# Patrol robot for outdoor substations

**Who and why**
- A regional grid utility will buy by tender. Its inspectors walk each high-voltage yard to read meters, check switches and measure joint temperatures.
- It wants a wheeled robot that does these rounds alone, by day and night and in rain.

**Volume and cost**
- 150 a year.
- Works cost up to €20,000 with cameras; product-specific tooling up to €60,000 in all.

**Size and movement**
- At most 950 mm long and 600 mm wide, and 1,150 mm high in any camera pose; at most 110 kg.
- Turns round within a 1.3 m circle.
- 1 m/s on level paths; climbs, descends and holds on 10° ramps.
- Stops within 0.6 m everywhere on its route.
- 45 mm of ground clearance, for trench covers.

**Cameras**
- A zoom camera and a thermal imager, together up to 1 kg.
- Lenses at least 800 mm high when level.
- They turn endlessly in either direction, and look from 25° down to 80° up.

**Power**
- 36 V, to suit the depots' chargers; five hours at a mean 250 W.
- Charges unattended at a dock whose face stands 50 mm clear of the robot's widest side. Parking along the path is only approximate.

**Site**
- Routes already carry magnetic guide strip and 125 kHz tags.
- Protection to IP54.

**Safety**
- Emergency stop to ISO 13850.
- Touching a person or object ahead stops the robot before anything rigid presses on them.
- A dead robot can be pushed away by hand.

**Service**
- Utility staff exchange the battery in the yard with hand tools, without lifting off the body.

The designer's answer:

**What the ramp and the turning circle ask of the wheels**

I size the drive at the mass limit. On a 10° ramp, 110 kg pulls back with 110 × 9.81 × sin 10° = 187 N, and rolling resistance adds about 22 N. On two wheels of 254 mm that is 209 × 0.127 / 2 = 13.3 N m each.

The 1.3 m circle suggests turning on the spot. Four fixed wheels could do it, but they scrub sideways. With 412 mm between axles and a friction of 0.6 they would ask about 38 N m a side, nearly three times the ramp's torque. So I take two driven wheels in front, 440 mm apart, and two 125 mm swivel castors behind.

Each wheel gets a 200 W servo on a 35:1 right-angle reducer: 0.64 × 35 × 0.85 = 19 N m continuous, at 3,000 / 35 = 86 rpm or 1.14 m/s. The wheel's own axle runs in two 6204 bearings in a block under the deck, so the reducer carries only torque. With 70% of the weight in front, a wheel carries 378 N. At three times that, 35 mm outside the outer bearing, a 20 mm steel axle sees 50 MPa. Its 14 mm stub is the weak section. Cut 3 mm deep for a key, it counts as 11 mm round, and 40 N m of peak torque gives 153 MPa, against a shear yield of about 177 for C45 steel. Fatigue at the keyway is still to be worked out.

**Stopping without standing on its nose**

Each motor has a spring brake of 0.5 N m. Reducer loss helps it, so a wheel brakes with 0.5 × 35 / 0.85 = 20.6 N m. At my estimated 98.5 kg that is 3.29 m/s². I estimate the centre of mass 136 mm behind the axle and 343 mm high, so the castors lift at 9.81 × 136 / 343 = 3.9 m/s². About 11 kg of steel in the tail buys this margin. A brake 40% too strong would exceed it, so the brakes must be ordered with at most 0.58 N m. Without that steel I get 2.7 against 3.7, and the robot pitches. Anti-tip rollers would catch on trench covers, so I accept the ballast.

An inertial unit limits speed by slope: 1.14 m/s up to 3°, 0.6 up to 8°, and 0.25 beyond. The longest stop is the first, on 3° down. With 20 N m from the drivers and 0.2 s of delay it takes 0.47 m.

The bumper rides on two rods and has almost 25 mm of travel. It trips after 3 mm, which leaves about 22. No bumper that suits this length could absorb a stop from full speed. Four sonars therefore slow the robot to 0.25 m/s or less within 1 m of an obstacle; from there it stops in 17 mm, if the bumper's own stop circuit acts within 0.02 s. Each rod has two guides spanning 94 mm. A push at the face's lower edge, 51 mm below the rods, would jam them only at a friction above 94 / (2 × 51) = 0.92.

The bumper spans the wheel arches' 504 mm, and its face stands 28 mm ahead of the hatch's lower screws; at 18 mm they might touch a tall object within its travel. At the foot of a 10° ramp the ground rises 51 mm under the face, or 81 mm if too strong a brake pitches the robot by 6° as well. So the lower edge stays 90 mm up.

**A frame that ignores its shell**

The body could carry the loads as a moulded monocoque, but an injection mould of this size would consume the tooling budget. I let a 6.35 mm aluminium deck carry everything, and over it a portal of bent sheet that holds the camera unit through a turned collar. The shell is then only a cover, vacuum formed from ASA on one cheap tool. That asks for 1.5° of draft and generous edge radii.

Deck, portal, mast and tray are 5052 sheet, laser cut and bent, with no moulds or dies of their own. The rear tower is rotomoulded polyethylene, because the radio's antenna sits in a cup in its side, where metal would shield it. The floor box that carries the strip sensor and tag reader is plastic for the same reason.

The battery weighs 19.5 kg, so it lies low between the portal walls. It slides out through the front hatch on acetal runners. The computer and controller sit above it on a tray that draws out 180 mm on slack leads.

**Aiming the cameras**

The pan axis must turn endlessly, so the wires pass through a slip ring in a hollow spindle. A belt drive would let the head drop if its brake failed. A worm should not: I expect 37% efficiency, too low to run backward at rest. Whether it holds when shaken, with the brake off, is to be tested. Both axes use one drive: a 63 W motor, spur gears of 18 and 72 teeth, and a single-start worm on a 60-tooth wheel, 240:1 in all. The motor's 0.2 N m gives 0.2 × 240 × 0.37 = 17.8 N m; I rate the axis at 12. I estimate that the head's weight asks 9.9 N m at worst, so I need no balance spring. At 12 N m the teeth push with 12 / 0.0376 = 320 N, and at the 24 N m that the current limit allows, with 640. A 608 bearing takes only about 340 N of pure thrust, a quarter of its static rating, so the worm needs thrust bearings or a lower current limit. Bending of the 6.35 mm gear plate is to be worked out too. Two eccentric bushes in each plate set the backlash, and take up wear later.

The head's upper rear edge swings 276 mm about the tilt axis. The tower's lower front face is only 260 mm behind the pan axis, so above 680 mm I set it back to 298.

The pan housing, its lids and the lamp pods are sand cast: patterns are cheap, and only the joints and seats need machining. The head is a sawn extrusion with a milled front and a plate behind, both on gaskets. Its cable runs through the hollow tilt shaft and up inside one cheek, so none hangs outside. A wiper clears both panes.

**Reaching the dock**

Contacts under the floor would collect grit and water. I push three copper blades out of the left side instead, on a 150 mm electric actuator. The blades lie flat, each at its own height, so a parking error only shifts them along the dock's clips. A relay keeps them dead until a docking switch and the controller both agree.

**Building and servicing it**

Drive units go under the deck first, then the bumper's bar and rods, charging arm, portal and mast. The dressed shell comes down over them. Tower, tray, battery, hatch, bumper face and wheels follow. The pan-tilt unit is run on the bench, set on four studs, and takes the head last. Motors, reducers, castors, cameras, bearings and worm wheels are bought.

**Where it stands against the brief**

- **Size:** met. It is 863 mm long over bumper screws and key, and 504 mm wide, or about 540 with the head turned aside and tilted up. It stands 1,000 mm high with the head level and 1,039 at the worst tilt.
- **Mass:** my budget was 90 kg and the parts add up to about 98.5. Both are under 110; to be weighed.
- **Turning circle:** met, at 1.12 m.
- **Speed:** met, at 1.14 m/s.
- **10° ramp:** torque is met, 13.3 N m against 19. Holding takes 11.9 N m a wheel, against 17.5 even without reducer loss. Climbing needs a tyre friction of about 0.35, to be tested wet.
- **Stopping distance:** 0.47 m by calculation; to be tested.
- **Clearance:** met only with new, unloaded treads, with almost 55 mm below the floor box's screw heads and 62.5 − 17 = 45.5 mm below the castors' forks and hub caps. Half a millimetre of wear or flattening uses that up, so the castors need larger wheels, or shorter forks and smaller hub caps. Forks that end 30 mm below the axle would come down to 32 mm, so I specify castors that end at 17. Each carries about 17 kg and is rated at 200.
- **Cameras:** met. They weigh 0.7 kg, with lenses at 904 mm, endless pan, and tilt from 30° down to 90° up.
- **Endurance:** 36 V × 50 Ah / 250 W = 7.2 h. Five hours need 69% of that, so a pack aged to 80% may lose only 13% to cold; its maker must confirm this. The mean draw is to be measured.
- **Dock:** reach is met, 59 mm against 50. How much parking error it forgives depends on the clips' length; to be tested.
- **Strip and tags:** sensors are fitted; reading height is to be tested.
- **IP54:** to be tested. Head and pan-tilt unit are sealed, but the bay only breathes filtered air.
- **Emergency stop:** two channels and three buttons, each in both channels. Someone in front can't reach the one at the back, so each flank has one near the nose. These two sit only 0.4 m up, where ISO 13850 recommends 0.6 to 1.7 m, so they must move higher. The rest is to be tested to it.
- **Contact ahead:** missed in part. From creep speed the robot stops after up to 20 mm of the bumper's travel, if measurement confirms the stop circuit's 0.02 s, before the hatch's screws can touch a tall object. From full speed, if the sonars overlook something, the bumper runs out of travel. It also passes over objects lower than about 90 mm, which the floor box or a tyre may then press on. Nothing senses contact behind. From full speed a safety-rated outdoor laser scanner must stop the robot before contact; its price is open. The floor box needs a pressure-sensitive edge in front, which must also span the tyres on either side of it. Tail and tower need pressure-sensitive edges that meet a person before the key does, and turns and reversing slow enough to stop within their give.
- **Pushing a dead robot:** one knob frees both brakes, but the wheels still turn the motors through the reducers; the push is to be tested.
- **Battery exchange:** met, through the hatch. Its opening is 282 mm at the narrowest for a 220 mm pack, and six screws free it.
- **Cost:** not costed, neither the €20,000 nor the €60,000 of tooling; both need quotes. Formed, bent and sand-cast pieces, one drive for both axes, and guidance by the existing strip all serve it.

Two weak spots remain. Braking safely on ramps depends on the slope reading; without one, the robot keeps to 0.25 m/s. A wrong one could allow full speed down 10°, where stopping takes 0.66 m, so a second sensor must check it; the model has none yet. And the charging actuator, its relay and the castors are reached only with the shell off.

The scanner and the pressure-sensitive edges are not in the model that follows, and both hold up its release. Next:

1. Choose the scanner and the edges, and draw them.
2. Move the flanks' stop buttons higher, change the castors, relieve the worms' bearings and add the second slope sensor.
3. Work out the braking margin again with the added weight.

design.py (build123d, millimetres) builds the pieces and their assembly, and ends with product, the parts list, where each made piece names the folder of its shop programs. Its other words: bodies: what moves as one, the first standing still; joins: how the copies of a body hold; joints: a tree, each at 0 in the pose drawn; stops: copies that meet at the end of a range; couples: gears, screws, belts and cables; rolls: how it runs on the floor; springs: their two ends; cables: drawn only; order: each copy with the way it comes from, and how far; show: about six seconds of the product at work; along: threaded on before the wire is fixed; yearly: how many are made in a year; spec: the ratings, loads, sizes and flows of such a product; drives: what moves each axis; tools: tool points with their payload; unit: two parts of one bought reducer or screw. Part 1 of 7:

FILE: design.py
import functools
import math

from build123d import *

# x is the robot's left, the nose points to -y, and the origin lies on the floor under the drive axle.

UP = (Align.CENTER, Align.CENTER, Align.MIN)
DOWN = (Align.CENTER, Align.CENTER, Align.MAX)
CUT = Mode.SUBTRACT
SIDES = (-1, 1)
PX, PY, PZ = Vector(1, 0, 0), Vector(0, 1, 0), Vector(0, 0, 1)

# Standard sizes: ISO 261 threads, ISO 273 clearance holes, holes for clinch nuts, stock sheet
PITCH = {2.5: 0.45, 3: 0.5, 4: 0.7, 5: 0.8, 6: 1, 8: 1.25, 12: 1.75}
CORE = {2.5: 2.05, 3: 2.5, 4: 3.3, 5: 4.2, 6: 5, 8: 6.8}
CLEAR = {2.5: 2.9, 3: 3.4, 4: 4.5, 5: 5.5, 6: 6.6, 8: 9}
HEAD_ROOM = {3: 6.2, 4: 8, 5: 9.5, 6: 11, 8: 15}
HUB_KEYWAY = {5: 2.3, 6: 2.8, 8: 3.3}  # DIN 6885: depth by width
CLINCH_HOLE = {3: 4.2, 4: 5.4, 5: 6.4}
T_THIN, T_SHEET, T_PANEL, T_STOUT, T_WALL, T_DECK, T_PLATE, T_THICK = 1.52, 1.9, 2.66, 3.04, 4.76, 6.35, 9.53, 12.7
LEAD = 0.5  # lead-in chamfer of seats and spigots
EDGE_BREAK = 0.3  # of cut edges that a hand meets
SLIP = 0.04  # taken off a spigot that slides in
PRESS = 0.006  # grip of a bearing's tight ring, k5 on a shaft and K7 in a housing
EASE = 0.01  # play of its other ring, which slides into place, g5 on a shaft and H6 in a housing
SHIM_T = 0.5  # DIN 988; each is picked from 0.1 to 1 to suit its measured stack, for 0.02 of end float or for an encoder's gap
BOND = 0.2  # taken off a part that is bonded in
WASHER_T = {5: 1, 6: 1.6}  # ISO 7089
GROMMET, MAST_GROMMET, HOOD_GROMMET, TUBE_GROMMET = (25, 19, 31), (20, 15, 25), (12, 8, 16), (8.5, 3, 12)  # hole, bore, flange
CLIP_D, CLIP_BAND, CLIP_WIDE, CLIP_OFF, CLIP_LEGS = 10, 1.2, 10, 13, 2.6  # P-clip

# Shell
WALL, DRAFT, COVE = 4, 1.5, 4
EDGE_LEAST, ISLAND_R = 10, 8  # the tightest edges that the sheet is drawn over
SKIRT_Z, ROOF_Z, FLANK_X, EDGE_R = 157, 532, 204, 15
NOSE_Y, KNEE_Z, KNEE_R, NOSE_LEAN, BROW_R = -270, 250, 35, 31, 50
BACK_Y, BACK_R, WAIST_Z, WAIST_R, TAIL_Y, TAIL_Z, TAIL_R = 214, 35, 290, 25, 469, 232, 18
HUMP_X, HUMP_R, HUMP_TAPER, HUMP_Y = 156, EDGE_LEAST, 8, 490
SLOPE_FROM, SLOPE_TO = (192, 524), (HUMP_Y, 310)
PLINTH_Y, PLINTH_Z = 280, (384, 302)  # under the rear cover
AXLE_Z, TYRE_D, TYRE_W, TRACK = 127, 254, 60, 440
FENDER_X, FENDER_R, FENDER_LEAN, ARCH_R = 252, 144, 14, 133
PED_Y, PED_RUN, PED_R, PED_Z, PED_LEAN = 70, 130, 90, 556, 15
BEACON_AT, BEACON_Z, BEACON_D, PANEL_HOLE = (148, -70), 543, 50, 22.5
EYE_Y, EYE_Z, EYE_D, EYE_HOLE = -124, 502, 27, 20
GRILLE_AT, GRILLE_SIZE, GRILLE_SLOTS, GRILLE_PITCH, GRILLE_SLOT = (71, 381), (100, 124), 13, 9.5, 4
GRILLE_SCREWS = [(-27, 81), (27, 81), (-102, -74), (102, -74)]
FILTER_DOOR, DOOR_GAP, DOOR_HOLES, MAT_SIZE = (116, 140, 20), 0.5, (84, 108), (76, 14)  # the left grille comes off to change the filter
SKIRT_SCREW_Y, SKIRT_SCREW_Z = (-181, 307), 179
MAST_WAY, ARM_WINDOW, FAN_HOLES = (424, 146, 84, 10), (104, 52), 71.5
CURB_W, CURB_H, NOSE_GAP_Z, NOSE_GAP_DEEP = 8, 10, 193.5, 44  # the upstand round the mast, and the gap that the bumper slides into
BOSS_AT, BOSS_VIEW, BOSS_OUT = (-169, 299), [(-16, 0, 3), (15, 0, 5), (45, -53, 5), (35, -61, 5), (-16, -53, 3)], 24
BOSS_SCREWS, BOSS_WAY, BOSS_ROOF = [(-5, -43), (27, -49)], (0, -21), 8
AERIAL_H, WHIP_AT, WHIP_H = 160, (-170, 352), 245
GUARD_R, GUARD_OFF, GUARD_T, GUARD_LOW, GUARD_RIM_LOW, GUARD_Y = (153, 167), 14, 3, 174, 200, 138
FLAP_T, FLAP_LAP, FLAP_SQUEEZE = 2, 12, 0.5  # the rubber flap between wheel guard and deck
END_SEAL_T = 12  # the foam at each end of a wheel guard
INLET_AT, INLET_DEEP = (88, 250), 22  # the socket for a hand charger, in the tail

# Hatch
HATCH_T, HATCH_W, HATCH_LOW, HATCH_TOP, HATCH_R, HATCH_GAP = 3, 344, 201, 268, 18, 1
HATCH_SCREW_X, HATCH_SCREW_UP, HATCH_SCREW_Z = 150, 241, 232
SONAR_X, SONAR_UP, SONAR_D, SONAR_HOLE, SONAR_SEAM = 129, (66, 222), 24, 19, (13, 15)
PULL_UP, PULL_SIZE, PULL_DEEP = 224, (96, 48), 18
FRAME_LAP, FRAME_W, SILL_Z = 8, 44, 209
HATCH_FOAM, HATCH_SEAT, HATCH_GUTTER, HATCH_HOLE = 6, 4, 4, 6.6  # the gasket free and squeezed, the channel round it, and holes that let the hatch grow in the sun
RIB_T, RIB_DEEP, RIB_END, RIB_TAPER = 8, 32, 12, 40  # behind the hatch's four edges
CROSS_RIB_LONG, CROSS_RIB_UP, CROSS_RIB_Z, SIDE_RIB_X, SIDE_RIB_UP = 272, 248.5, 217, 151, (14, 228)

# Rear cover and tower
COVER_T, COVER_GAP, COVER_Y, SEAM_Z = 3, 0.5, 262, (348, 296)
BOX_X, BOX_Y, BOX_Z, SOCKET_X, SOCKET_Y, SOCKET_Z = 110, (300, 484), 437, 86, (348, 471), 472
COVER_SCREW, VENT_Y, VENT_Z, VENT_PITCH, VENTS = (297, 358), 290, 392, 10, 4
TOWER_X, TOWER_R, TOWER_WALL, TOWER_Z = 75, 8, 4, (455, 846)
TOWER_LOW, TOWER_HIGH, JOG_FRONT, JOG_REAR = (360, 464), (398, 520), (610, 680), (640, 683)
TOWER_SCREW_X, TOWER_SCREW_Z = 60, (719, 783)
CUP_AT, CUP_D, CUP_DEEP = (487, 778), 46, 20
STOP_Z, KEY_Z = 795, 735  # stop button and key switch at the back
FLANK_STOP_AT = (-110, 398)  # a stop button on each flank, within reach from ahead
SERVICE_Z, SERVICE_WAY, SERVICE_LID, SERVICE_HOLES = 765, (96, 110, 10), (128, 138, 8), (112, 116)  # the lid that carries them
TOWER_GAP, TOWER_TAPE = 1.5, (2, 6)  # foam tape between tower and cover

# Pedestal
CAP_T, CAP_R, CAP_Z, CAP_LEAN, BAND_Z = 3, 80, 588, 25, 567
TONGUE_W, TONGUE_Z = 50, 538
PAN_Y, COLLAR_D, COLLAR_BORE, COLLAR_PCD = 100, 124, 84, 104
COLLAR_WAY, COLLAR_CURB_D, BOOT_T, BOOT_GRIP, BAND_DRAIN = COLLAR_D + 6, 152, 2, 1, (12, 3)  # the upstand and rubber lip round the collar, and the drain in the band's tail
FLANGE_D, FLANGE_Z, NECK_D, NECK_Z = 142, (592, 610), 58, 632

# Bumper and low bar
BUMPER_W, BUMPER_H, BUMPER_Y, BUMPER_Z, BUMPER_T, BUMPER_R = 504, 103, (-299, -225), 141, 3, 6
BUMPER_SCREW_X = 169
LIMITER, LIMITER_HOLE = (6.2, 8), 8.1  # takes the screw's force off the bumper's skin
BUMPER_TRAVEL, BUMPER_SLEW, BUMPER_RELIEF, STRIP_SIZE, STRIP_Z = 25, 5, (320, 12), (360, 14, 13), 169
BAR_SIZE, GUIDE_X, GUIDE_Z, GUIDE_Y, GUIDE_W, GUIDE_LOW, SPRING_SEAT = (460, 72), 104, 142, (-254, -224), 56, 13, (19, 14)
ROD_D, ROD_SLOT, ROD_LAND, ROD_TAIL, ROD_WAY, CIRCLIP_W, BUMPER_TRIP, GUIDE_SCREW_OFF, GUIDE_TUBE = 10, (14, 11.2), 5, 82, (28, 9), 1.1, 3, (-19, 19), (7.938, 1.2)
TAIL_GUIDE_Y, TAIL_SLOT, FLAG_Y, FLAG_SIZE = (-160, -146), (26, 10.2), -196, (20, 10)  # each rod's second bearing, and the collar that its switch sees
LOW_W, LOW_Y, LOW_Z, LOW_T, LIP = 300, (-204, -98), 57, 3, 18
LOW_SCREW_X = (45, 100)  # front and rear

# Frame
DECK_Z, DECK_Y, DECK_WAIST, DECK_RIM_Z, WHEEL_GAP = 161, (-252, 462), 183, 197, 142
DECK_BEND, PORTAL_BEND, MAST_BEND = 9.5, 6, 4
DECK_TOP = DECK_Z + T_DECK
BELLY_W, BELLY_Y, BELLY_Z, BELLY_SCREW_X = 284, (-55, 240), 86, 100
RELEASE_AT, RELEASE_DEEP, RELEASE_LEVER = (222, AXLE_Z), 26, (12, 30, 6)  # the knob that frees both wheel brakes, and the cased lever on each motor
PORTAL_X, PORTAL_Y, PORTAL_Z, PORTAL_LIP, PORTAL_SCREW = 150, (-60, 190), 505, 42, (120, 100)
BRACE_Z, BRACE_SCREW_Y, BRACE_SCREW_Z, BRACE_WAY, BRACE_CLIP = (200, 365), 175, (220, 345), (122, 346), (-109, 330)
TRAY_Z, TRAY_X, TRAY_FOLD, TRAY_EAR, TRAY_LIP = 392, 137, 128, (144, 396), 404
RAIL_Z, RAIL_H, RAIL_GROOVE, RAIL_SCREW_Y, RAIL_SCREW_Z = 385, 25.4, (2.38, 5), (-40, 170), 402
TRAY_OUT, TRAY_STOP = 180, (10, 10)
GRILLE_LEAD = (-85, 452)  # where the leads of fan and speaker pass the portal's walls
MAST_X, MAST_TOP, MAST_DEEP, MAST_HOLE_Z, MAST_CLIP_Z = 56, 800, 38, 285, 450
TOWER_PLATE_X, TOWER_PLATE_LOW, TOWER_PLATE_SCREW_X = 66, 705, 40
BRACKET_Y, BRACKET_LONG, BRACKET_TOP, BRACKET_X, BRACKET_FOOT, BRACKET_BOLT = 410, (100, 62), 297, 82, (73, 40), (21, (195, 282))
CASTOR_AT, CASTOR_D, CASTOR_W, CASTOR_H, CASTOR_TRAIL = (120, 412), 125, 37, 155, 38
CASTOR_PLATE, CASTOR_HOLES = (85, 100), (60, 80)
DECK_RIM_END, SPLASH_T, SPLASH_SQUEEZE = 12, 6, 1
TAIL_WEIGHT_X, TAIL_WEIGHT_BAR = (-37, 63), (101.6, 50.8)  # across from the castor's swivel
MAST_WEIGHT, MAST_WEIGHT_Y, MAST_WEIGHT_SCREW = (101.6, 38.1, 100), 461, (30, 452)
BATTERY_SIZE, BATTERY_Y, STOP_POST, STOP_POST_Y = (220, 260, 172), 115, (10, 55), (5, 190)
POST_SLEEVE, POST_SQUEEZE, KEEPER_GAP, KEEPER_FOAM = (9.5, 18, 54), 0.7, 6, 9  # rubber and foam take up 1 mm on the pack and 0.8 on the frame, either way
RUNNER_X, RUNNER_Y, RUNNER_H, RUNNER_T, RUNNER_SCREW_Y, RUNNER_ARCH = 70, (-235, 240), 43, 19.05, (-190, 0, 190), (-154, 40, 16)
BATTERY_Z = DECK_TOP + RUNNER_H
CLAMP_W, CLAMP_FOOT, CLAMP_LIP, CLAMP_SCREW, CLAMP_SLOT, PAD_SIZE, PAD_FITTED = 100, 34, 30, (35, -38), 6, (90, 20, 4.5), 3
MOTOR_WAY, SENSOR_WAY = (124, 150), (-126, -180)
TRACK_SENSOR_Y, TAG_READER_Y, LOW_HOLES = -28, 18, (160, 60)  # from the low bar's middle
DRIVER_SIZE, DRIVER_AT, DRIVER_HOLES = (130, 80, 28), (65, 295), (142, 60)
COMPUTER_SIZE, COMPUTER_Y, COMPUTER_HOLES = (200, 130, 55), 115, (170, 100)
BOARD_T, BOARD_R, CONTROLLER_SIZE, CONTROLLER_AT, CONTROLLER_HOLES = 1.6, 3, (160, 90), (-30, -5), (150, 80)
IMU_AT, RADIO_SIZE, RADIO_Z, RADIO_HOLES = (78, -20), (84, 160, 32), 620, (50, 120)
FUSE_AT, CONTACTOR_AT, CONVERTER_AT, FOOT_HOLES = (-160, -202), (-154, -107), ((147, -202), (147, -107)), 80
RELAY_AT = (0, 375)

# Plugs of the boards, in rows along their long edges
PLUG_PITCH, PLUG_EDGE = {5: 20, 7: 15, 9: 15}, 9  # the pitch by the places in a row

# Drive unit, measured along the axle from the robot's middle
BLOCK_X, BLOCK_SIZE, BLOCK_SCREW_X, BLOCK_SCREW_Y, DOWEL_X = (105, 194), (90, 2 * (DECK_Z - AXLE_Z)), (125, 172), 33, 140
DOWEL_D, DOWEL_DEEP, DOWEL_OUT, DIAMOND_LAND, DIAMOND_WAIST = 6, 10, 6, 1, 4.5
DIAMOND_GRIP = 0.02  # the diamond pin's shank is r6, in an H7 hole
WHEEL_BEARING, WHEEL_BEARING_X = (20, 47, 14), (150, 178)  # 6204
SERVO_SQUARE, SERVO_PILOT, SERVO_PCD, SERVO_SHAFT = 60, 50, 70, 14  # 60 mm servo flange
BLOCK_BEVEL, SERVO_PILOT_DEEP = 4, 4
SERVO_X, SERVO_Y, SERVO_LONG, REDUCER_RATIO = 35, 58, 142, 35
AXLE_CAP_D, AXLE_CAP_PCD, AXLE_CAP_T, HUB_SEAL = 66, 56, 9, (35, 45, 7)
STUB_X, COUPLING_D, HUB_END, HUB_FLANGE, HUB_D, AXLE_END = 128, 28, 222, (216, 226), 80, 245
TYRE_BORE = 149  # stretched onto the rim
RIM_D, RIM_SEAT, RIM_BORE, RIM_DISC, RIM_BOSS, RIM_PILOT, RIM_PCD = 163, 152.4, 134, 6, 88, 38, 64
RIM_WINDOWS, RING_PCD, TREAD_BLOCKS = 7, 143, 36

# Charging arm
ARM_Y, ARM_Z, ARM_SEAT_X, ARM_STROKE, ARM_PINS = 300, 218, -168, 150, 255
SLIDE_D, SLIDE_BORE, SLIDE_X, SLIDE_TUBE = 44, 38.5, (-62, 140), (44.45, 38.1)
SUPPORT_X, SUPPORT_W, SUPPORT_SCREW, SUPPORT_TUBE, SUPPORT_GRIP, BUFFER = (92, 136), 78, 30, (9.525, 1.5), 52.4, (20, 20)
PLUG_SOCKET = (20.2, 24)
PLUG_SIZE, PLUG_PAD, DOCK_FEELER_Y, DUCT_AT, HOME_X = (17, 96, 44), (12, 16, 4.5), 41, (-43, 13), -52
CHARGE_LEAD_D, GRIP_LONG, GRIP_BITE = 6, 6, 1  # a nylon screw grips the charge lead in the plug, so that its soldered ends take no pull
CHARGE_RISER_X, DOCK_RISER_X, ARM_LOOP_W = -20, -26, 40  # the leads rise from the arm where the stroke keeps them short of the shroud
BLADE_STEP, BLADE_SIZE, BLADE_FOOT, BLADE_SCREW, BLADE_BEVEL, BLADE_LAND = (23, 13), (32, 20), 16, (5, 10), 20, 0.5
SHROUD_X, SHROUD_PLAY, SHROUD_WALL, SHROUD_RIM = 143, 0.5, 2.4, 3

# Pan-tilt unit, with y measured from the pan axis
TILT_Z, BODY_X, BODY_Y, BODY_Z, BODY_R, BODY_WALL, CAST_WALL = 760, 85, 46, (636, 816), 12, 7, 4
FRONT_Y, FRONT_KNEE, REAR_Y = -80, 715, 68
PLATE_RECESS, PLATE_RECESS_Z = (90, 26, 4, 0.8), 694  # for the type plate
FLOOR_Z, FLOOR_TONGUE = 655, 13  # the floor lies 12 over the pan cap's recess, and runs out to the rear joint face between the gear plates
FRONT_SCREWS = [(s * 68, z) for s in SIDES for z in (665, 794)]
REAR_SCREWS = [(s * 68, z) for s in SIDES for z in (650, 794)]
GASKET_T, GASKET_GAP = 1, 0.8
GREASE_Y, GREASE_Z, BONDING_UP = 32, (724, 676), 32  # screws that shut the worms' grease holes, and one for an earthing strap on the right cheek
PAN_BEARING, PAN_BEARING_Z, PAN_SEAL, PAN_CAP_D, PAN_CAP_PCD, PAN_BOSS_Z = (35, 55, 10), 643, (40, 52, 7), 76, 66, 667  # 7907
SPINDLE_PCD, SPINDLE_BORE, SLIP_RING, SLIP_PCD = 48, 13, (22, 24), 29
TILT_BEARING, TILT_BEARING_X, TILT_SEAL = (25, 47, 12), 73, (25, 40, 7)  # 6005
CARTRIDGE_D, CARTRIDGE_SPIGOT, CARTRIDGE_PCD, CARTRIDGE_X = 74, 56, 65, 83
CARTRIDGE_GROOVE = (53.7, (80, 82))  # for an O-ring 53 x 1.5
CHEEK_X, CHEEK_Y, CHEEK_R, CHEEK_BORE, CHEEK_CAP, CHEEK_SCREW_Y, CABLE_WAY = 93, (-42, 68), 30, 20, (28, 2), (-26, 52), 7
CHEEK_GLAND, KEY_LAND, KEY_POCKET, CHEEK_KEY_LONG = (22.3, 1.9), 3, (13.8, 1.25), (10, 8)  # the left cheek's O-ring 20 x 1.5, and its keyway, which stops short of it
TAIL_DROP, TAIL_END_R, WEIGHT_SCREWS, WEIGHT_TOP = 95, 24, (52, 100), 42
BREATHER = (8, 4.5, 17, 9)  # thread, its length, across flats, height
CABLE_CAP, CABLE_CAP_PCD, CABLE_CAP_SEAT, CABLE_CAP_SPIGOT = (48, 3), 40, (32, 1.6), 26.4  # for an O-ring 28 x 2
CRADLE_RELIEF, CRADLE_LEAD, CABLE_WAY_IN, CABLE_SLEEVE = (81, 3), 1, 5.9, (5, 7.3, (-8, 4))  # the rubber sleeve between cheek and head: bore, outside, ends
TILT_RANGE = (-30, 90)
TILT_STOP_R, TILT_STOP_PIN, TILT_STOP_SEAT, TILT_STOP_GROOVE, TILT_OVERRUN = 25, (6, 14), 9, (6.5, 4.5), 1.5
# Worm drive, the same on both axes
WORM_MODULE, WORM_TEETH, WORM_D, WORM_LONG, WHEEL_W, WHEEL_HUB, WHEEL_BORE = 1.25, 60, 16, 26, 12, (40, 15), 25
WHEEL_D, WORM_PLAY = 78.6, 0.06
ECCENTRIC_BORE, ECCENTRIC_SEAT, ECCENTRIC_D, ECCENTRIC_THROW, ECCENTRIC_HEAD = 5.2, (7, 2.5), 8, 0.25, (12, 10, 1.5)  # the head: across, across flats, high
SPUR_MODULE, PINION_TEETH, GEAR_TEETH, SPUR_W, SPUR_Y, BACKLASH = 0.8, 18, 72, 8, 48, 0.1
WORM_BEARING, WORM_BEARING_Y, CARRIER, CARRIER_SCREW, PLATE_Y = (8, 22, 7), (-33, 34.5), 30, 22, 40  # 608
SMALL_MOTOR, SMALL_PILOT, SMALL_PCD, SMALL_SHAFT = (40, 75), 20, 28, 5
PAN_WHEEL_Z, TILT_WHEEL_X, ENCODER_RING, ENCODER_OFF = 684, 20, (52, 6), 11
ENCODER_GAP = 0.25  # between ring and reader, which reads from 0.1 to 0.35; two picked shims under each reader set it
READER_SHIM = (3.05, 6)  # DIN 988 3 x 6, whose bore is D12
PAN_PLATE_SCREWS, TILT_PLATE_SCREWS = [(-24, 649), (-72, 712)], [(24, 649), (42, 796)]
AXIS_BOARD_SIZE, AXIS_BOARD_Z, AXIS_STANDOFF_H, AXIS_BOARD_HOLES = (116, 84), 686, 6, (102, 52)
BOARD_PLATE_Z, BOARD_PLATE_SCREWS = (642, 720), [(x, 648.5) for x in (-42, -14, 14, 42)]

# Head, with y measured from the pan axis
HEAD_Z, TUBE_X, TUBE_TOP, TUBE_Y, TUBE_WALL = 839, 106, 955, (-97, 143), 3.5
HOOD_X, HOOD_TOP, HOOD_LOW, HOOD_CROWN, HOOD_FALL, HOOD_R, HOOD_LAND = 113, 1000, 851, 620, 4.5, 9, 2.5
HOOD_Y, HOOD_LOW_Y, HOOD_SCREWS, HOOD_LINES = (-142, 174), (-117, 153), ((-88, 135), 860), (880, 890, 900)
BEZEL_T, BEZEL_CHIN, WINDOW_Z, WINDOW_R, WINDOW_T, WIPER_BOSS = 17, (180, 8), 868, 100, 4, 29
LAMP_AT, LAMP_D, LAMP_DEEP = (87, 957), 36, 12
AIR_HOLES, AIR_HOLE_D, AIR_HOLE_PITCH, AIR_HOLE_EDGE = 15, 5.5, 9.5, 8
LENS_Z, ZOOM_X, ZOOM_PANE, THERMAL_X, THERMAL_PANE, PANE_T = 904, 53, 56, -55, 48, 2
PORTS = [(-88, 848), (88, 848), (-40, 946), (40, 946)]
FLOOR_SPOTS = [(s * x, -62) for s in SIDES for x in (30, 60)]  # screws that shut the holes through which the head is dried and purged
CRADLE_SCREWS, SLED_Z, SLED_X, SLED_LONG = ((-60, 60), (-26, 52)), 872, 101, 215
HEAD_BOARD_SIZE, HEAD_BOARD_Y, HEAD_BOARD_HOLES = (120, 56), 84, (110, 46)
NETWORK_SIZE, NETWORK_Y, NETWORK_HOLES = (44, 32, 14), 32, [(s * 15, 0) for s in SIDES]  # the Ethernet switch of the two cameras
WIPER_REACH, WIPER_W, WIPER_Z, WIPER_STUB, LEAF_T, LEAF_SET, LEAF_SCREWS = (34, 98), 7, 3, 29, 0.38, 4, ((14, 24), (62, 70))
WIPER_SERVO_HOLES, WIPER_SERVO_OFF, WIPER_SPACER, WIPER_SEAL_ROOM = (10, 49.5), 10.1, 20, 3.4
POD_Z, POD_Y, POD_H, POD_OUT, POD_LAMP, POD_LAMP_OUT, POD_SCREW = 902, (-83, 42), 85, 92, 46, 39, (8, 31)
POD_RING_D, POD_RING_PCD, POD_RING_EAR, POD_LAMP_RIM = 66, 72, 8, 1.5


def tan(degrees):
    return math.tan(math.radians(degrees))


def sin(degrees):
    return math.sin(math.radians(degrees))


def cos(degrees):
    return math.cos(math.radians(degrees))


def mid(pair):
    return (pair[0] + pair[1]) / 2


def span(pair):
    return pair[1] - pair[0]


def at(x, y, z, way=PZ):
    """A place whose z points along way."""
    return Plane((x, y, z), z_dir=way).location


def down(spots, z):
    """Places for screws that go down from height z."""
    return [Pos(*p, z) for p in spots]


def up(spots, z):
    return [Location((*p, z), (180, 0, 0)) for p in spots]


def grid(size, x=0, y=0):
    return [(x + i * size[0] / 2, y + j * size[1] / 2) for i in SIDES for j in SIDES]


def ring(pcd, count=4, start=45):
    return [(pcd / 2 * cos(start + k * 360 / count), pcd / 2 * sin(start + k * 360 / count)) for k in range(count)]


def outline(points, inset=0.0):
    """A face through (x, y) or (x, y, r), where r rounds the corner and -r chamfers it, set in all round by inset."""
    with BuildSketch() as face:
        Polygon(*[p[:2] for p in points], align=None)
        for x, y, r in [p for p in points if len(p) > 2 and p[2]]:
            corner = face.vertices().sort_by_distance((x, y, 0))[0]
            fillet(corner, r) if r > 0 else chamfer(corner, -r)
        if inset:
            offset(amount=-inset, kind=Kind.INTERSECTION)
    flat = face.sketch.face()
    return flat if flat.normal_at().Z > 0 else -flat


def folded(points, t, r=None):
    """The section of a sheet whose one face runs through points; the metal lies to the left, with bends of inside radius r."""
    r = r or t
    ways = [(Vector(*b) - Vector(*a)).normalized() for a, b in zip(points, points[1:])]
    near, far = [], []
    for point, a, b in zip(points, [ways[0], *ways], [*ways, ways[-1]]):
        turn = a.cross(b).Z
        other = Vector(*point) + PZ.cross(a + b) * (t / (1 + a.dot(b)))
        radii = (0, 0) if abs(turn) < 1e-6 else (r + t, r) if turn > 0 else (r, r + t)
        near.append((*point, radii[0]))
        far.append((other.X, other.Y, radii[1]))
    return outline(near + far[::-1])


def turn(points):
    """Revolves a half section of (radius, z) about z."""
    revolve(Plane.XZ * outline(points), Axis.Z)


def block(x, y, z, mode=Mode.ADD):
    with Locations((mid(x), mid(y), mid(z))):
        Box(abs(span(x)), abs(span(y)), abs(span(z)), mode=mode)


def rounded(width, height, radius):
    return outline([(i * width / 2, j * height / 2, radius) for i, j in ((-1, -1), (1, -1), (1, 1), (-1, 1))])


def pocket(place, width, height, radius, depth):
    """A rounded window or pocket that goes depth into the face at place."""
    extrude(place * rounded(width, height, radius), -depth, mode=CUT)


def drill(places, d, depth):
    with Locations(*places):
        Cylinder(d / 2, depth, align=DOWN, mode=CUT)


def pierce(places, d, reach=8):
    """Holes through a thin wall, reach to both sides of places."""
    with Locations(*places):
        Cylinder(d / 2, 2 * reach, mode=CUT)


def tap(places, d, engaged):
    """Blind threads for screws that go in by engaged."""
    depth = math.ceil(engaged + 1.5 * PITCH[d])
    drill(places, d, depth)
    drill(places, CORE[d], depth + 3 * PITCH[d])


def counterbore(places, d, depth, sunk):
    drill(places, CLEAR[d], depth)
    drill(places, HEAD_ROOM[d], sunk)


def countersink(places, d, depth, bore=None):
    """For ISO 10642 heads, 2.24 d across, on a clearance hole unless a bore is given."""
    bore = bore or CLEAR[d]
    drill(places, bore, depth)
    with Locations(*places):
        Cone(bore / 2, 1.12 * d, 1.12 * d - bore / 2, align=DOWN, mode=CUT)


def seat(places, d, depth):
    """A bore with a lead-in."""
    drill(places, d, depth)
    with Locations(*places):
        Cone(d / 2, d / 2 + LEAD, LEAD, align=DOWN, mode=CUT)


def break_edges(sheet, t):
    """Breaks the cut outline of a bent sheet on both of its faces."""
    rims = [(face, face.outer_wire().edges()) for face in sheet.faces()]

    def square(edge):
        normals = [face.normal_at(edge @ 0.5) for face, rim in rims if edge in rim]
        return len(normals) == 2 and abs(normals[0].dot(normals[1])) < 0.5 and abs(edge.length - t) > 0.01

    chamfer(sheet.edges().filter_by(square), EDGE_BREAK)


def key_seat(d, width, deep, length, z, way=PY):
    """A DIN 6885 keyway in a shaft along z, on the side way, with its middle at z."""
    with BuildSketch(Plane(way * (d / 2 - deep) + PZ * z, PZ, way)) as slot:
        SlotOverall(length, width)
    extrude(slot.sketch, deep + 1, mode=CUT)


def keyway(width, bore, z, way=PY):
    """A DIN 6885 keyway through a hub along z, on the side way."""
    with Locations(Plane((0, 0, mid(z)), way, PZ).location):
        Box(bore / 2 + HUB_KEYWAY[width], width, span(z), align=(Align.MIN, Align.CENTER, Align.CENTER), mode=CUT)


def sawn_tube(size, long):
    """size: outside diameter and wall."""
    with BuildPart() as tube:
        Cylinder(size[0] / 2, long, align=UP)
        pierce([(0, 0)], size[0] - 2 * size[1], long)
    return tube.part


def flank(side, half, z, draft=DRAFT, y=0, taper=0):
    """The plane of a side wall through (half, y, z); it leans in by draft going up, and by taper going back."""
    normal = Vector(side * cos(draft) * cos(taper), cos(draft) * sin(taper), sin(draft))
    return Plane((side * half, y, z), PZ.cross(normal), normal)


def on(plane, y, z, inset=0.0):
    """The place on a flank that a side view shows at y, z."""
    plane = plane.offset(-inset)
    x = plane.origin.X - (plane.z_dir.Y * (y - plane.origin.Y) + plane.z_dir.Z * (z - plane.origin.Z)) / plane.z_dir.X
    return Plane((x, y, z), plane.x_dir, plane.z_dir).location


def slab(profile, flanks, radius, inset=0.0, open_below=True):
    """A side view drawn out between two flanks, with rounded edges; with inset, the room inside it."""
    with BuildPart() as body:
        extrude(Plane.YZ * outline(profile, inset), max(abs(p.origin.X) for p in flanks) + 60, both=True)
        for plane in flanks:
            split(bisect_by=plane.offset(-inset), keep=Keep.BOTTOM)
        low = body.part.bounding_box().min.Z + (0.1 if open_below else -1)
        fillet([e for f in body.faces() if abs(f.normal_at().X) > 0.9 for e in f.edges() if e.center().Z > low], radius - inset)
    return body.part


def island(x, y, z, run, r, height, lean, radius, inset=0.0):
    """A raised round or stadium whose top lies at z, and whose wall leans outward below."""
    top = r - inset * (1 - sin(lean)) / cos(lean)
    half = outline([(0, z - height), (top + (height - inset) * tan(lean), z - height), (top, z - inset, radius - inset), (0, z - inset)])
    with BuildPart() as raised:
        for way in SIDES if run else SIDES[:1]:
            centre = (x, y + way * run / 2, 0)
            section = Plane(centre, (way, 0, 0), (0, -way, 0)) * half
            revolve(section, Axis(centre, PZ), 180 if run else 360)
            if run:
                extrude(section, run, dir=(0, -way, 0))
    return raised.part


def blended(base, added, radius):
    """The two as one solid, with a fillet where they meet."""
    both, box = base.solid().fuse(added.solid()).solid(), added.bounding_box()
    near = [e for e in both.edges() if all(a - 1 < v < b + 1 for a, v, b in zip(box.min, e @ 0.5, box.max))]
    return both.fillet(radius, [e for e in near if all(s.shell().distance_to(e @ 0.5) < 1e-3 for s in (added, base))])


def gear_face(module, teeth):
    """Involute teeth of 20 degrees, one of them on +x."""
    pitch = module * teeth / 2
    base, tip, root = pitch * cos(20), pitch + module, pitch - 1.25 * module
    roll = lambda r: math.tan(math.acos(min(base / r, 1))) - math.acos(min(base / r, 1))
    half = lambda r: math.pi / teeth / 2 - BACKLASH / pitch / 2 + roll(pitch) - roll(r)
    spot = lambda r, a: Vector(r * math.cos(a), r * math.sin(a))
    low, step, edges = max(base, root), 2 * math.pi / teeth, []
    for a in (k * step for k in range(teeth)):
        for s in SIDES:
            edges.append(Edge.make_three_point_arc(*[spot(r, a + s * half(r)) for r in (low, (low + tip) / 2, tip)]))
            if low > root:
                edges.append(Edge.make_line(spot(root, a + s * half(low)), spot(low, a + s * half(low))))
        edges.append(Edge.make_three_point_arc(spot(tip, a - half(tip)), spot(tip, a), spot(tip, a + half(tip))))
        edges.append(Edge.make_line(spot(root, a + half(low)), spot(root, a + step - half(low))))
    face = Face(Wire(edges))
    return face if face.normal_at().Z > 0 else -face


# ---------------------------------------------------------------- shell and covers

KNEE_Y = NOSE_Y + (KNEE_Z - SKIRT_Z) * tan(DRAFT)
NOSE = Plane((0, KNEE_Y, KNEE_Z), PX, (0, -cos(NOSE_LEAN), sin(NOSE_LEAN)))  # its y runs up the slope
CHIN = Plane((0, KNEE_Y, KNEE_Z), PX, (0, -cos(DRAFT), sin(DRAFT)))
FLANKS = {s: flank(s, FLANK_X, SKIRT_Z) for s in SIDES}
HUMP_FLANKS = {s: flank(s, HUMP_X, SEAM_Z[0], y=COVER_Y, taper=HUMP_TAPER) for s in SIDES}
FOOT_Z = AXLE_Z - FENDER_R - 50
EYE = Location((0, EYE_Y, EYE_Z), (90 - DRAFT, 0, 0))
SKIRT_FALL = (WAIST_Z - TAIL_Z) / (TAIL_Y - BACK_Y)
WHIP_LEAN = math.degrees(math.atan(SKIRT_FALL))
WHIP = Location((*WHIP_AT, WAIST_Z - (WHIP_AT[1] - BACK_Y) * SKIRT_FALL), (-WHIP_LEAN, 0, 0))
SKIRT_SCREWS = [on(FLANKS[s], y, SKIRT_SCREW_Z) for s in SIDES for y in SKIRT_SCREW_Y]
GRILLES = {s: on(FLANKS[s], *GRILLE_AT) for s in SIDES}
GRILLE_PLACES = [GRILLES[s] * Pos(*p) for s in SIDES for p in GRILLE_SCREWS]
COVER_NUTS = [on(HUMP_FLANKS[s], *COVER_SCREW) for s in SIDES]
BOSS = on(FLANKS[-1], *BOSS_AT)  # its x points ahead, its y up
BOSS_PLACES = [BOSS * Pos(*p) for p in BOSS_SCREWS]
AERIAL = at(0, 0, BOSS_OUT / 2, PY)
HATCH_SCREWS = [plane.location * Pos(s * HATCH_SCREW_X, up) for plane, up in ((NOSE, HATCH_SCREW_UP), (CHIN, HATCH_SCREW_Z - KNEE_Z)) for s in SIDES]
SONARS = [NOSE.location * Pos(s * SONAR_X, up) for up in SONAR_UP for s in SIDES]
PULL = NOSE.location * Pos(0, PULL_UP)
FRAME_IN = HATCH_T + HATCH_SEAT
CROSS_RIBS = [plane.location * Location((0, up, -HATCH_T), (-90, 0, 0)) for plane, up in ((NOSE, CROSS_RIB_UP), (CHIN, CROSS_RIB_Z - KNEE_Z))]
SIDE_RIBS = [NOSE.location * Location((s * SIDE_RIB_X, mid(SIDE_RIB_UP), -HATCH_T), (-90, 90, 0)) for s in SIDES]
PLINTH_FALL = -span(PLINTH_Z) / (HUMP_Y - PLINTH_Y)
PLINTH = Plane((0, MAST_WAY[0], PLINTH_Z[0] - (MAST_WAY[0] - PLINTH_Y) * PLINTH_FALL), PX, (0, PLINTH_FALL, 1)).location
BEACON = Pos(*BEACON_AT, BEACON_Z)
ARM_PORT = on(FLANKS[1], ARM_Y, ARM_Z)
INLET = Location((INLET_AT[0], HUMP_Y + (PLINTH_Z[1] - INLET_AT[1]) * tan(DRAFT), INLET_AT[1]), (DRAFT - 90, 0, 0))
DOOR_PLACES = [GRILLES[1] * Pos(*p) for p in grid(DOOR_HOLES)]
NOSE_GAP = CHIN.location * Pos(0, NOSE_GAP_Z - KNEE_Z - 30), 2 * FLANK_X + 30, 60
FLANK_STOPS = [on(FLANKS[s], *FLANK_STOP_AT) for s in SIDES]
SHELL_HOLES = {COLLAR_WAY: [Pos(0, PAN_Y, PED_Z)], PANEL_HOLE: [BEACON, INLET, *FLANK_STOPS], EYE_HOLE: [EYE], 10.2: [WHIP, BOSS * Pos(*BOSS_WAY)], 7: COVER_NUTS,
               CLEAR[5]: SKIRT_SCREWS, CLEAR[4]: GRILLE_PLACES + BOSS_PLACES}


def slope_z(y):
    return SLOPE_FROM[1] + (y - SLOPE_FROM[0]) * (SLOPE_TO[1] - SLOPE_FROM[1]) / (SLOPE_TO[0] - SLOPE_FROM[0])


@functools.cache
def shell_body(inset=0.0):
    """The shell as a solid, or the room in it."""
    lean = lambda z: (z - FOOT_Z) * tan(DRAFT)
    side_view = [(KNEE_Y - lean(KNEE_Z), FOOT_Z), (KNEE_Y, KNEE_Z, KNEE_R), (KNEE_Y + (ROOF_Z - KNEE_Z) * tan(NOSE_LEAN), ROOF_Z, BROW_R),
                 (BACK_Y - lean(ROOF_Z) + lean(WAIST_Z), ROOF_Z, BACK_R), (BACK_Y, WAIST_Z, WAIST_R), (TAIL_Y, TAIL_Z, TAIL_R), (TAIL_Y + lean(TAIL_Z), FOOT_Z)]
    hump = [(150, FOOT_Z), (150, SLOPE_FROM[1], HUMP_R + 2), (*SLOPE_FROM, HUMP_R + 2), (PLINTH_Y - 2, slope_z(PLINTH_Y - 2), HUMP_R + 2), (PLINTH_Y, PLINTH_Z[0], COVE),
            (HUMP_Y, PLINTH_Z[1], HUMP_R + 2), (HUMP_Y + lean(PLINTH_Z[1]), FOOT_Z)]
    out = FENDER_X - FLANK_X
    fender = island(0, AXLE_Z - SKIRT_Z, out, 0, FENDER_R, out + 20, FENDER_LEAN, EDGE_LEAST, inset)
    body = slab(side_view, FLANKS.values(), EDGE_R, inset)
    for raised in (slab(hump, HUMP_FLANKS.values(), HUMP_R, inset).solid().split(Plane.XY.offset(FOOT_Z + 20)),
                   island(0, PED_Y, PED_Z, PED_RUN, PED_R, 100, PED_LEAN, EDGE_LEAST, inset),
                   island(*BEACON_AT, BEACON_Z, 0, BEACON_D / 2 + 6, 60, 8, ISLAND_R, inset),
                   EYE * island(0, 0, 0, 0, EYE_D / 2 + 8, 50, 3, ISLAND_R, inset),
                   *[plane.location * fender for plane in FLANKS.values()]):
        body = blended(body, raised, COVE + inset)
    return body.solid().split(Plane.XY.offset(SKIRT_Z - 2.5 * inset))


def grille_slots():
    """Slots that fill an ellipse about the grille's middle."""
    with BuildSketch() as slots:
        for k in range(GRILLE_SLOTS):
            up = (k - (GRILLE_SLOTS - 1) / 2) * GRILLE_PITCH
            with Locations((0, up)):
                SlotOverall(round(GRILLE_SIZE[0] * math.sqrt(1 - (2 * up / GRILLE_SIZE[1]) ** 2)), GRILLE_SLOT)
    return slots.sketch


def door_outline(grow=0.0):
    width, height, radius = FILTER_DOOR
    return rounded(width + 2 * grow, height + 2 * grow, radius + grow)


def hatch_opening():
    """The opening as it is seen square to the nose."""
    low = NOSE.to_local_coords(CHIN.from_local_coords((0, HATCH_LOW - KNEE_Z - HATCH_GAP))).Y
    half, top = HATCH_W / 2 + HATCH_GAP, HATCH_TOP + HATCH_GAP
    return outline([(-half, low, HATCH_R - 2), (half, low, HATCH_R - 2), (half, top, HATCH_R + HATCH_GAP), (-half, top, HATCH_R + HATCH_GAP)])


def make_shell():
    with BuildPart() as shell:
        add(shell_body())
        add(shell_body(WALL), mode=CUT)
        extrude(NOSE.offset(1) * hatch_opening(), -45, mode=CUT)
        drill([plane.location * Pos(0, AXLE_Z - SKIRT_Z, FENDER_X - FLANK_X + 1) for plane in FLANKS.values()], 2 * ARCH_R, WALL + 2)
        extrude([GRILLES[-1] * f for f in grille_slots().faces()], WALL + 1, both=True, mode=CUT)
        extrude(GRILLES[1] * door_outline(DOOR_GAP), WALL + 1, both=True, mode=CUT)
        pocket(ARM_PORT * Pos(0, 0, 1), *ARM_WINDOW, 6, WALL + 2)
        pocket(NOSE_GAP[0] * Pos(0, 0, 1), *NOSE_GAP[1:], 8, NOSE_GAP_DEEP + 1)  # behind the bumper
        pocket(PLINTH * Pos(0, 0, 1), *MAST_WAY[1:], WALL + 2)
        add([place * Pos(0, 0, -WALL - 1) * Solid.make_cylinder(d / 2, WALL + 2) for d, places in SHELL_HOLES.items() for place in places], mode=CUT)
    return shell.part


def make_filter_door():
    """Lies flush in the left flank; behind it the filter mat pulls out."""
    with BuildPart() as door:
        extrude(door_outline(), -WALL)
        extrude(grille_slots(), -WALL, mode=CUT)
        pierce(grid(DOOR_HOLES), CLEAR[4])
    return door.part


def make_mast_curb():  # keeps the water that passes the cover's vents out of the mast's opening
    _, width, long, radius = MAST_WAY
    with BuildPart() as curb:
        with BuildSketch():
            RectangleRounded(width + 2 * CURB_W, long + 2 * CURB_W, radius + CURB_W)
            RectangleRounded(width, long, radius, mode=CUT)
        extrude(amount=CURB_H)
    return curb.part


def nose_sheet(inset, t, grow, radius):
    """A sheet that lies inset under the nose, with the hatch's outline grown all round; a smaller one keeps the hatch's lower edge."""
    low, top, half = HATCH_LOW - KNEE_Z - max(grow, 0), HATCH_TOP + grow, HATCH_W / 2 + grow
    knee = inset * tan((NOSE_LEAN - DRAFT) / 2)
    line = [NOSE.from_local_coords((0, top, -inset)), NOSE.from_local_coords((0, knee, -inset)), CHIN.from_local_coords((0, low, -inset))]
    with BuildPart() as sheet:
        extrude(Plane.YZ * folded([(p.Y, p.Z) for p in line], t, KNEE_R - inset - t), half, both=True)
        fillet([e for e in sheet.edges().filter_by(GeomType.LINE) if abs(e.length - t) < 1e-3], radius)
    return sheet.part


def make_hatch():
    with BuildPart() as hatch:
        add(nose_sheet(0, HATCH_T, 0, HATCH_R))
        pierce(HATCH_SCREWS, HATCH_HOLE)
        pierce(SONARS, SONAR_HOLE)
        pocket(PULL * Pos(0, 0, 1), PULL_SIZE[0] - 8, PULL_SIZE[1] - 8, 4, HATCH_T + 2)
    return hatch.part


def hatch_rib(long):
    """Cemented on edge behind the hatch, from screw to screw; the gasket then bows the hatch by 0.3 of its 2 mm of squeeze."""
    right = [(long / 2, 0, 0), (long / 2, RIB_END, 4), (long / 2 - RIB_TAPER, RIB_DEEP, 20)]
    with BuildPart() as rib:
        extrude(outline(right + [(-x, y, r) for x, y, r in right[::-1]]), RIB_T / 2, both=True)
    return rib.part


def make_cross_rib():
    return hatch_rib(CROSS_RIB_LONG)


def make_side_rib():
    return hatch_rib(span(SIDE_RIB_UP))


def make_hatch_gutter():
    """Sets the frame back from the shell; the roof's run-off goes round between it and the gasket, and out under the hatch."""
    t = FRAME_IN - WALL
    with BuildPart() as gutter:
        add(nose_sheet(WALL, t, FRAME_LAP, HATCH_R + FRAME_LAP))
        add(nose_sheet(WALL - 1, t + 2, HATCH_GAP, HATCH_R + HATCH_GAP), mode=CUT)
    return gutter.part


def hatch_border(inset, t, grow):
    """The frame or gasket behind the hatch, with a lug at each screw."""
    half, top, low = HATCH_W / 2 + FRAME_LAP - FRAME_W / 2, HATCH_TOP + FRAME_LAP - FRAME_W / 2, SILL_Z - KNEE_Z
    lug, knee = HATCH_SCREW_X - 9, KNEE_R * tan((NOSE_LEAN - DRAFT) / 2)
    upper = [(half, knee), (half, HATCH_SCREW_UP - 9, 4), (lug, HATCH_SCREW_UP - 9, 4), (lug, top, 4)]
    lower = [(half, -knee), (half, HATCH_SCREW_Z - KNEE_Z + 8), (lug, HATCH_SCREW_Z - KNEE_Z + 8, 4), (lug, low, 4)]
    with BuildPart() as border:
        add(nose_sheet(inset, t, grow, HATCH_R + grow))
        for plane, points in ((NOSE, upper), (CHIN, lower)):
            extrude(plane * outline([(x, y, *r) for x, y, *r in points] + [(-x, y, *r) for x, y, *r in points[::-1]]), -12, mode=CUT)
        with Locations(NOSE.location * Pos(0, knee, -KNEE_R)):
            with Locations(Rot(0, 90, 0)):
                bend = Cylinder(KNEE_R + 1, 2 * half, mode=Mode.PRIVATE)
        add(split(split(bend, Plane(NOSE.from_local_coords((0, knee)), z_dir=NOSE.y_dir), Keep.BOTTOM, Mode.PRIVATE),
                  Plane(CHIN.from_local_coords((0, -knee)), z_dir=CHIN.y_dir), Keep.TOP, Mode.PRIVATE), mode=CUT)
    return border.part


def make_hatch_frame():
    with BuildPart() as frame:
        add(hatch_border(FRAME_IN, T_SHEET, FRAME_LAP))
        pierce(HATCH_SCREWS, CLINCH_HOLE[5], 12)
    return frame.part


def make_hatch_gasket():  # foam, squeezed by a third until the hatch bears on the spacers in its holes
    with BuildPart() as gasket:
        add(hatch_border(FRAME_IN - HATCH_FOAM, HATCH_FOAM, -HATCH_GUTTER))
        pierce(HATCH_SCREWS, 10.2)
    return gasket.part


def make_hatch_pull():
    width, height = PULL_SIZE
    with BuildPart() as pull:
        with BuildSketch():
            RectangleRounded(width, height, 6)
        extrude(amount=1.1)
        with BuildSketch():
            RectangleRounded(width - 8 - 2 * BOND, height - 8 - 2 * BOND, 4)
        extrude(amount=-PULL_DEEP)
        finger = [(-height / 2 + 6.5, 2), (-height / 2 + 6.5, 0), (-3, 2.4 - PULL_DEEP), (height / 2 - 6.5, 2.4 - PULL_DEEP), (height / 2 - 6.5, -2), (3, -2), (3, 2)]
        extrude(Plane.YZ * outline(finger), width / 2 - 6.5, both=True, mode=CUT)
    return pull.part

def make_grille_plate():  # carries the speaker on the right and the fan on the left
    (x1, y1), (x2, y2) = GRILLE_SCREWS[1], GRILLE_SCREWS[3]
    with BuildPart() as plate:
        extrude(outline([(x2 + 12, y2 - 12, 8), (x2 + 12, y2 + 12, 8), (x1 + 20, y1 + 12, 8), (-x1 - 20, y1 + 12, 8), (-x2 - 12, y2 + 12, 8), (-x2 - 12, y2 - 12, 8)]), T_STOUT)
        pierce([(0, 0)], MAT_SIZE[0])
        pierce(GRILLE_SCREWS + grid(DOOR_HOLES), CLINCH_HOLE[4])
        countersink(down(grid((FAN_HOLES, FAN_HOLES)), T_STOUT), 3, T_STOUT)
    return plate.part


GUARDS = [on(FLANKS[s], 0, AXLE_Z, WALL + GUARD_OFF) for s in SIDES]  # z outward, y up


def make_guard_rim():
    with BuildPart() as rim:
        with BuildSketch():
            Circle(GUARD_R[1])
            Circle(GUARD_R[0], mode=CUT)
            split(bisect_by=Plane.XZ.offset(AXLE_Z - GUARD_RIM_LOW), keep=Keep.BOTTOM)
        extrude(amount=GUARD_OFF)
    return rim.part


def make_wheel_guard():  # keeps the tyre's spray out of the bay
    with BuildPart() as guard:
        with BuildSketch():
            Circle(GUARD_R[1])
            with Locations((0, GUARD_LOW - AXLE_Z)):
                Rectangle(2 * GUARD_Y, GUARD_R[1], align=(Align.CENTER, Align.MIN), mode=Mode.INTERSECT)
            fillet(vertices(), 4)
        extrude(amount=-GUARD_T)
    return guard.part


def make_guard_flap():  # shuts the slot under the guard, and steps over the portal's foot
    low, top, step = DECK_TOP - FLAP_SQUEEZE - AXLE_Z, GUARD_LOW + FLAP_LAP - AXLE_Z, PORTAL_Y[0]
    with BuildPart() as flap:
        extrude(outline([(-GUARD_Y, low), (step, low), (step, low + T_WALL), (GUARD_Y, low + T_WALL), (GUARD_Y, top, 3), (-GUARD_Y, top, 3)]), FLAP_T / 2, both=True)
    return flap.part


def make_antenna_boss():
    with BuildPart() as boss:
        extrude(outline(BOSS_VIEW), BOSS_OUT)
        fillet(boss.edges().group_by(Axis.Z)[-1], 2.5)
        pocket(up([BOSS_WAY], 0)[0], 20, 2 * (-BOSS_WAY[1] - BOSS_ROOF), 1.5, BOSS_OUT - 3)
        drill([AERIAL], 8.5, BOSS_ROOF)
        drill(up(BOSS_SCREWS, 0), 3.2, 14)
    return boss.part


@functools.cache
def cover_body(inset=0.0):
    lap, low = COVER_T + COVER_GAP, SEAM_Z[1] - 40
    wedge = [(COVER_Y - 30, low), (COVER_Y - 30, slope_z(COVER_Y - 30), 12), (*SLOPE_TO, HUMP_R + 2), (HUMP_Y + (SLOPE_TO[1] - low) * tan(DRAFT), low)]
    body = slab(wedge, HUMP_FLANKS.values(), HUMP_R, inset - lap)
    for half, (front, rear), top, foot, r in ((BOX_X, BOX_Y, BOX_Z, low + 15, 8), (SOCKET_X, SOCKET_Y, SOCKET_Z, BOX_Z - 20, 5)):
        lean = (top - foot) * tan(DRAFT)
        view = [(front - lean, foot), (front, top, r + 1), (rear, top, r + 1), (rear + lean, foot)]
        body = blended(body, slab(view, [flank(s, half, top) for s in SIDES], r, inset), 2.5 + inset)
    return body


COVER_SIDES = {s: Plane(on(HUMP_FLANKS[s], VENT_Y, VENT_Z, -COVER_T - COVER_GAP)) for s in SIDES}


def seam_cut(side):
    """What is trimmed from a side of the cover, in that side's plane."""
    ends = [(COVER_Y - 15, SEAM_Z[1] - 15), (COVER_Y - 15, SEAM_Z[0]), (COVER_Y, SEAM_Z[0]), (HUMP_Y - 16, SEAM_Z[1]), (HUMP_Y - 16, SEAM_Z[1] - 15)]
    return outline([tuple(COVER_SIDES[side].to_local_coords(on(COVER_SIDES[side], *p).position))[:2] for p in ends])


def cover_vents(side):
    with BuildSketch() as vents:
        for k in range(VENTS):
            length = 66 - 14 * k
            with Locations((side * length / 2, k * VENT_PITCH)):
                SlotOverall(length, GRILLE_SLOT)
    return vents.sketch


def tower_section(grow=0.0):
    return rounded(2 * (TOWER_X + grow), span(TOWER_LOW) + 2 * grow, TOWER_R + grow)


def tower_opening():
    return Pos(0, mid(TOWER_LOW), SOCKET_Z + 1) * tower_section(TOWER_GAP)


def make_rear_cover():
    with BuildPart() as cover:
        add(cover_body())
        add(cover_body(COVER_T), mode=CUT)
        split(bisect_by=Plane.XY.offset(SEAM_Z[1]), keep=Keep.TOP)
        split(bisect_by=Plane.XZ.offset(-COVER_Y), keep=Keep.BOTTOM)
        for s in SIDES:
            extrude([COVER_SIDES[s] * f for f in (seam_cut(s), *cover_vents(s).faces())], COVER_T + 0.8, both=True, mode=CUT)
        extrude(tower_opening(), -COVER_T - 2, mode=CUT)
        pierce(COVER_NUTS, CLEAR[5])
    return cover.part


TOWER_SCREWS = [at(s * TOWER_SCREW_X, TOWER_HIGH[0], z, -PY) for s in SIDES for z in TOWER_SCREW_Z]
CUP = at(-TOWER_X, *CUP_AT, -PX)
SERVICE = Plane((0, TOWER_HIGH[1], SERVICE_Z), -PX, PY).location  # its z points to the rear, its y up
SERVICE_NUTS = [SERVICE * Pos(*p) for p in grid(SERVICE_HOLES)]
SERVICE_FACE = SERVICE * Pos(0, 0, GASKET_GAP + TOWER_WALL)
SWITCH_SPOTS = [(0, z - SERVICE_Z) for z in (STOP_Z, KEY_Z)]
STOP, KEY_SWITCH = (SERVICE_FACE * Pos(*p) for p in SWITCH_SPOTS)
STOPS = [STOP, *FLANK_STOPS]


@functools.cache
def tower_body(inset=0.0):
    """The tower as moulded, before its foot is cut open."""
    r, low = TOWER_R + 1, TOWER_Z[0] - 16
    view = [(TOWER_LOW[0], low, r), (TOWER_LOW[0], JOG_FRONT[0], r), (TOWER_HIGH[0], JOG_FRONT[1], r), (TOWER_HIGH[0], TOWER_Z[1], r),
            (TOWER_HIGH[1], TOWER_Z[1], r), (TOWER_HIGH[1], JOG_REAR[1], r), (TOWER_LOW[1], JOG_REAR[0], r), (TOWER_LOW[1], low, r)]
    return slab(view, [flank(s, TOWER_X, 0, 0) for s in SIDES], TOWER_R, inset, open_below=False)


def make_tower():
    with BuildPart() as tower:
        add(tower_body())
        add(tower_body(TOWER_WALL), mode=CUT)
        split(bisect_by=Plane.XY.offset(TOWER_Z[0]), keep=Keep.TOP)
        pierce(TOWER_SCREWS, CLEAR[5])
        pierce([CUP], CUP_D, TOWER_WALL + 1)
        pocket(SERVICE * Pos(0, 0, 1), *SERVICE_WAY, TOWER_WALL + 2)
        pierce(SERVICE_NUTS, 7)
    return tower.part


def make_tower_lid():  # the switches are wired on it outside, and a hand reaches the radio's plugs behind it
    with BuildPart() as cover:
        extrude(rounded(*SERVICE_LID), -TOWER_WALL)
        pierce(SWITCH_SPOTS, PANEL_HOLE)
        pierce(grid(SERVICE_HOLES), CLEAR[5])
    return cover.part


def make_tower_gasket():
    with BuildPart() as gasket:
        with BuildSketch():
            RectangleRounded(*SERVICE_LID)
            RectangleRounded(*SERVICE_WAY, mode=CUT)
        extrude(amount=GASKET_T)
        pierce(grid(SERVICE_HOLES), 10.5)
    return gasket.part


def make_tower_tape():  # lines the cover's opening, and is squeezed by a quarter
    with BuildPart() as tape:
        extrude(tower_section(TOWER_GAP) - tower_section(TOWER_GAP - TOWER_TAPE[0]), -TOWER_TAPE[1])
    return tape.part


def make_connector_cup():
    r = CUP_D / 2 - BOND / 2
    with BuildPart() as cup:
        turn([(8.1, -CUP_DEEP), (r, -CUP_DEEP, -LEAD), (r, -TOWER_WALL - 3), (r + 0.6, -TOWER_WALL - 0.1), (r, -TOWER_WALL - 0.1), (r, 0), (r + 2, 0), (r + 2, 1.2), (r - 2, 1.2), (r - 2, 2.4 - CUP_DEEP), (8.1, 2.4 - CUP_DEEP)])
    return cup.part


def cap_body(inset=0.0):
    return island(0, PED_Y, CAP_Z, PED_RUN, CAP_R, CAP_Z - BAND_Z + 10, CAP_LEAN, 12, inset)
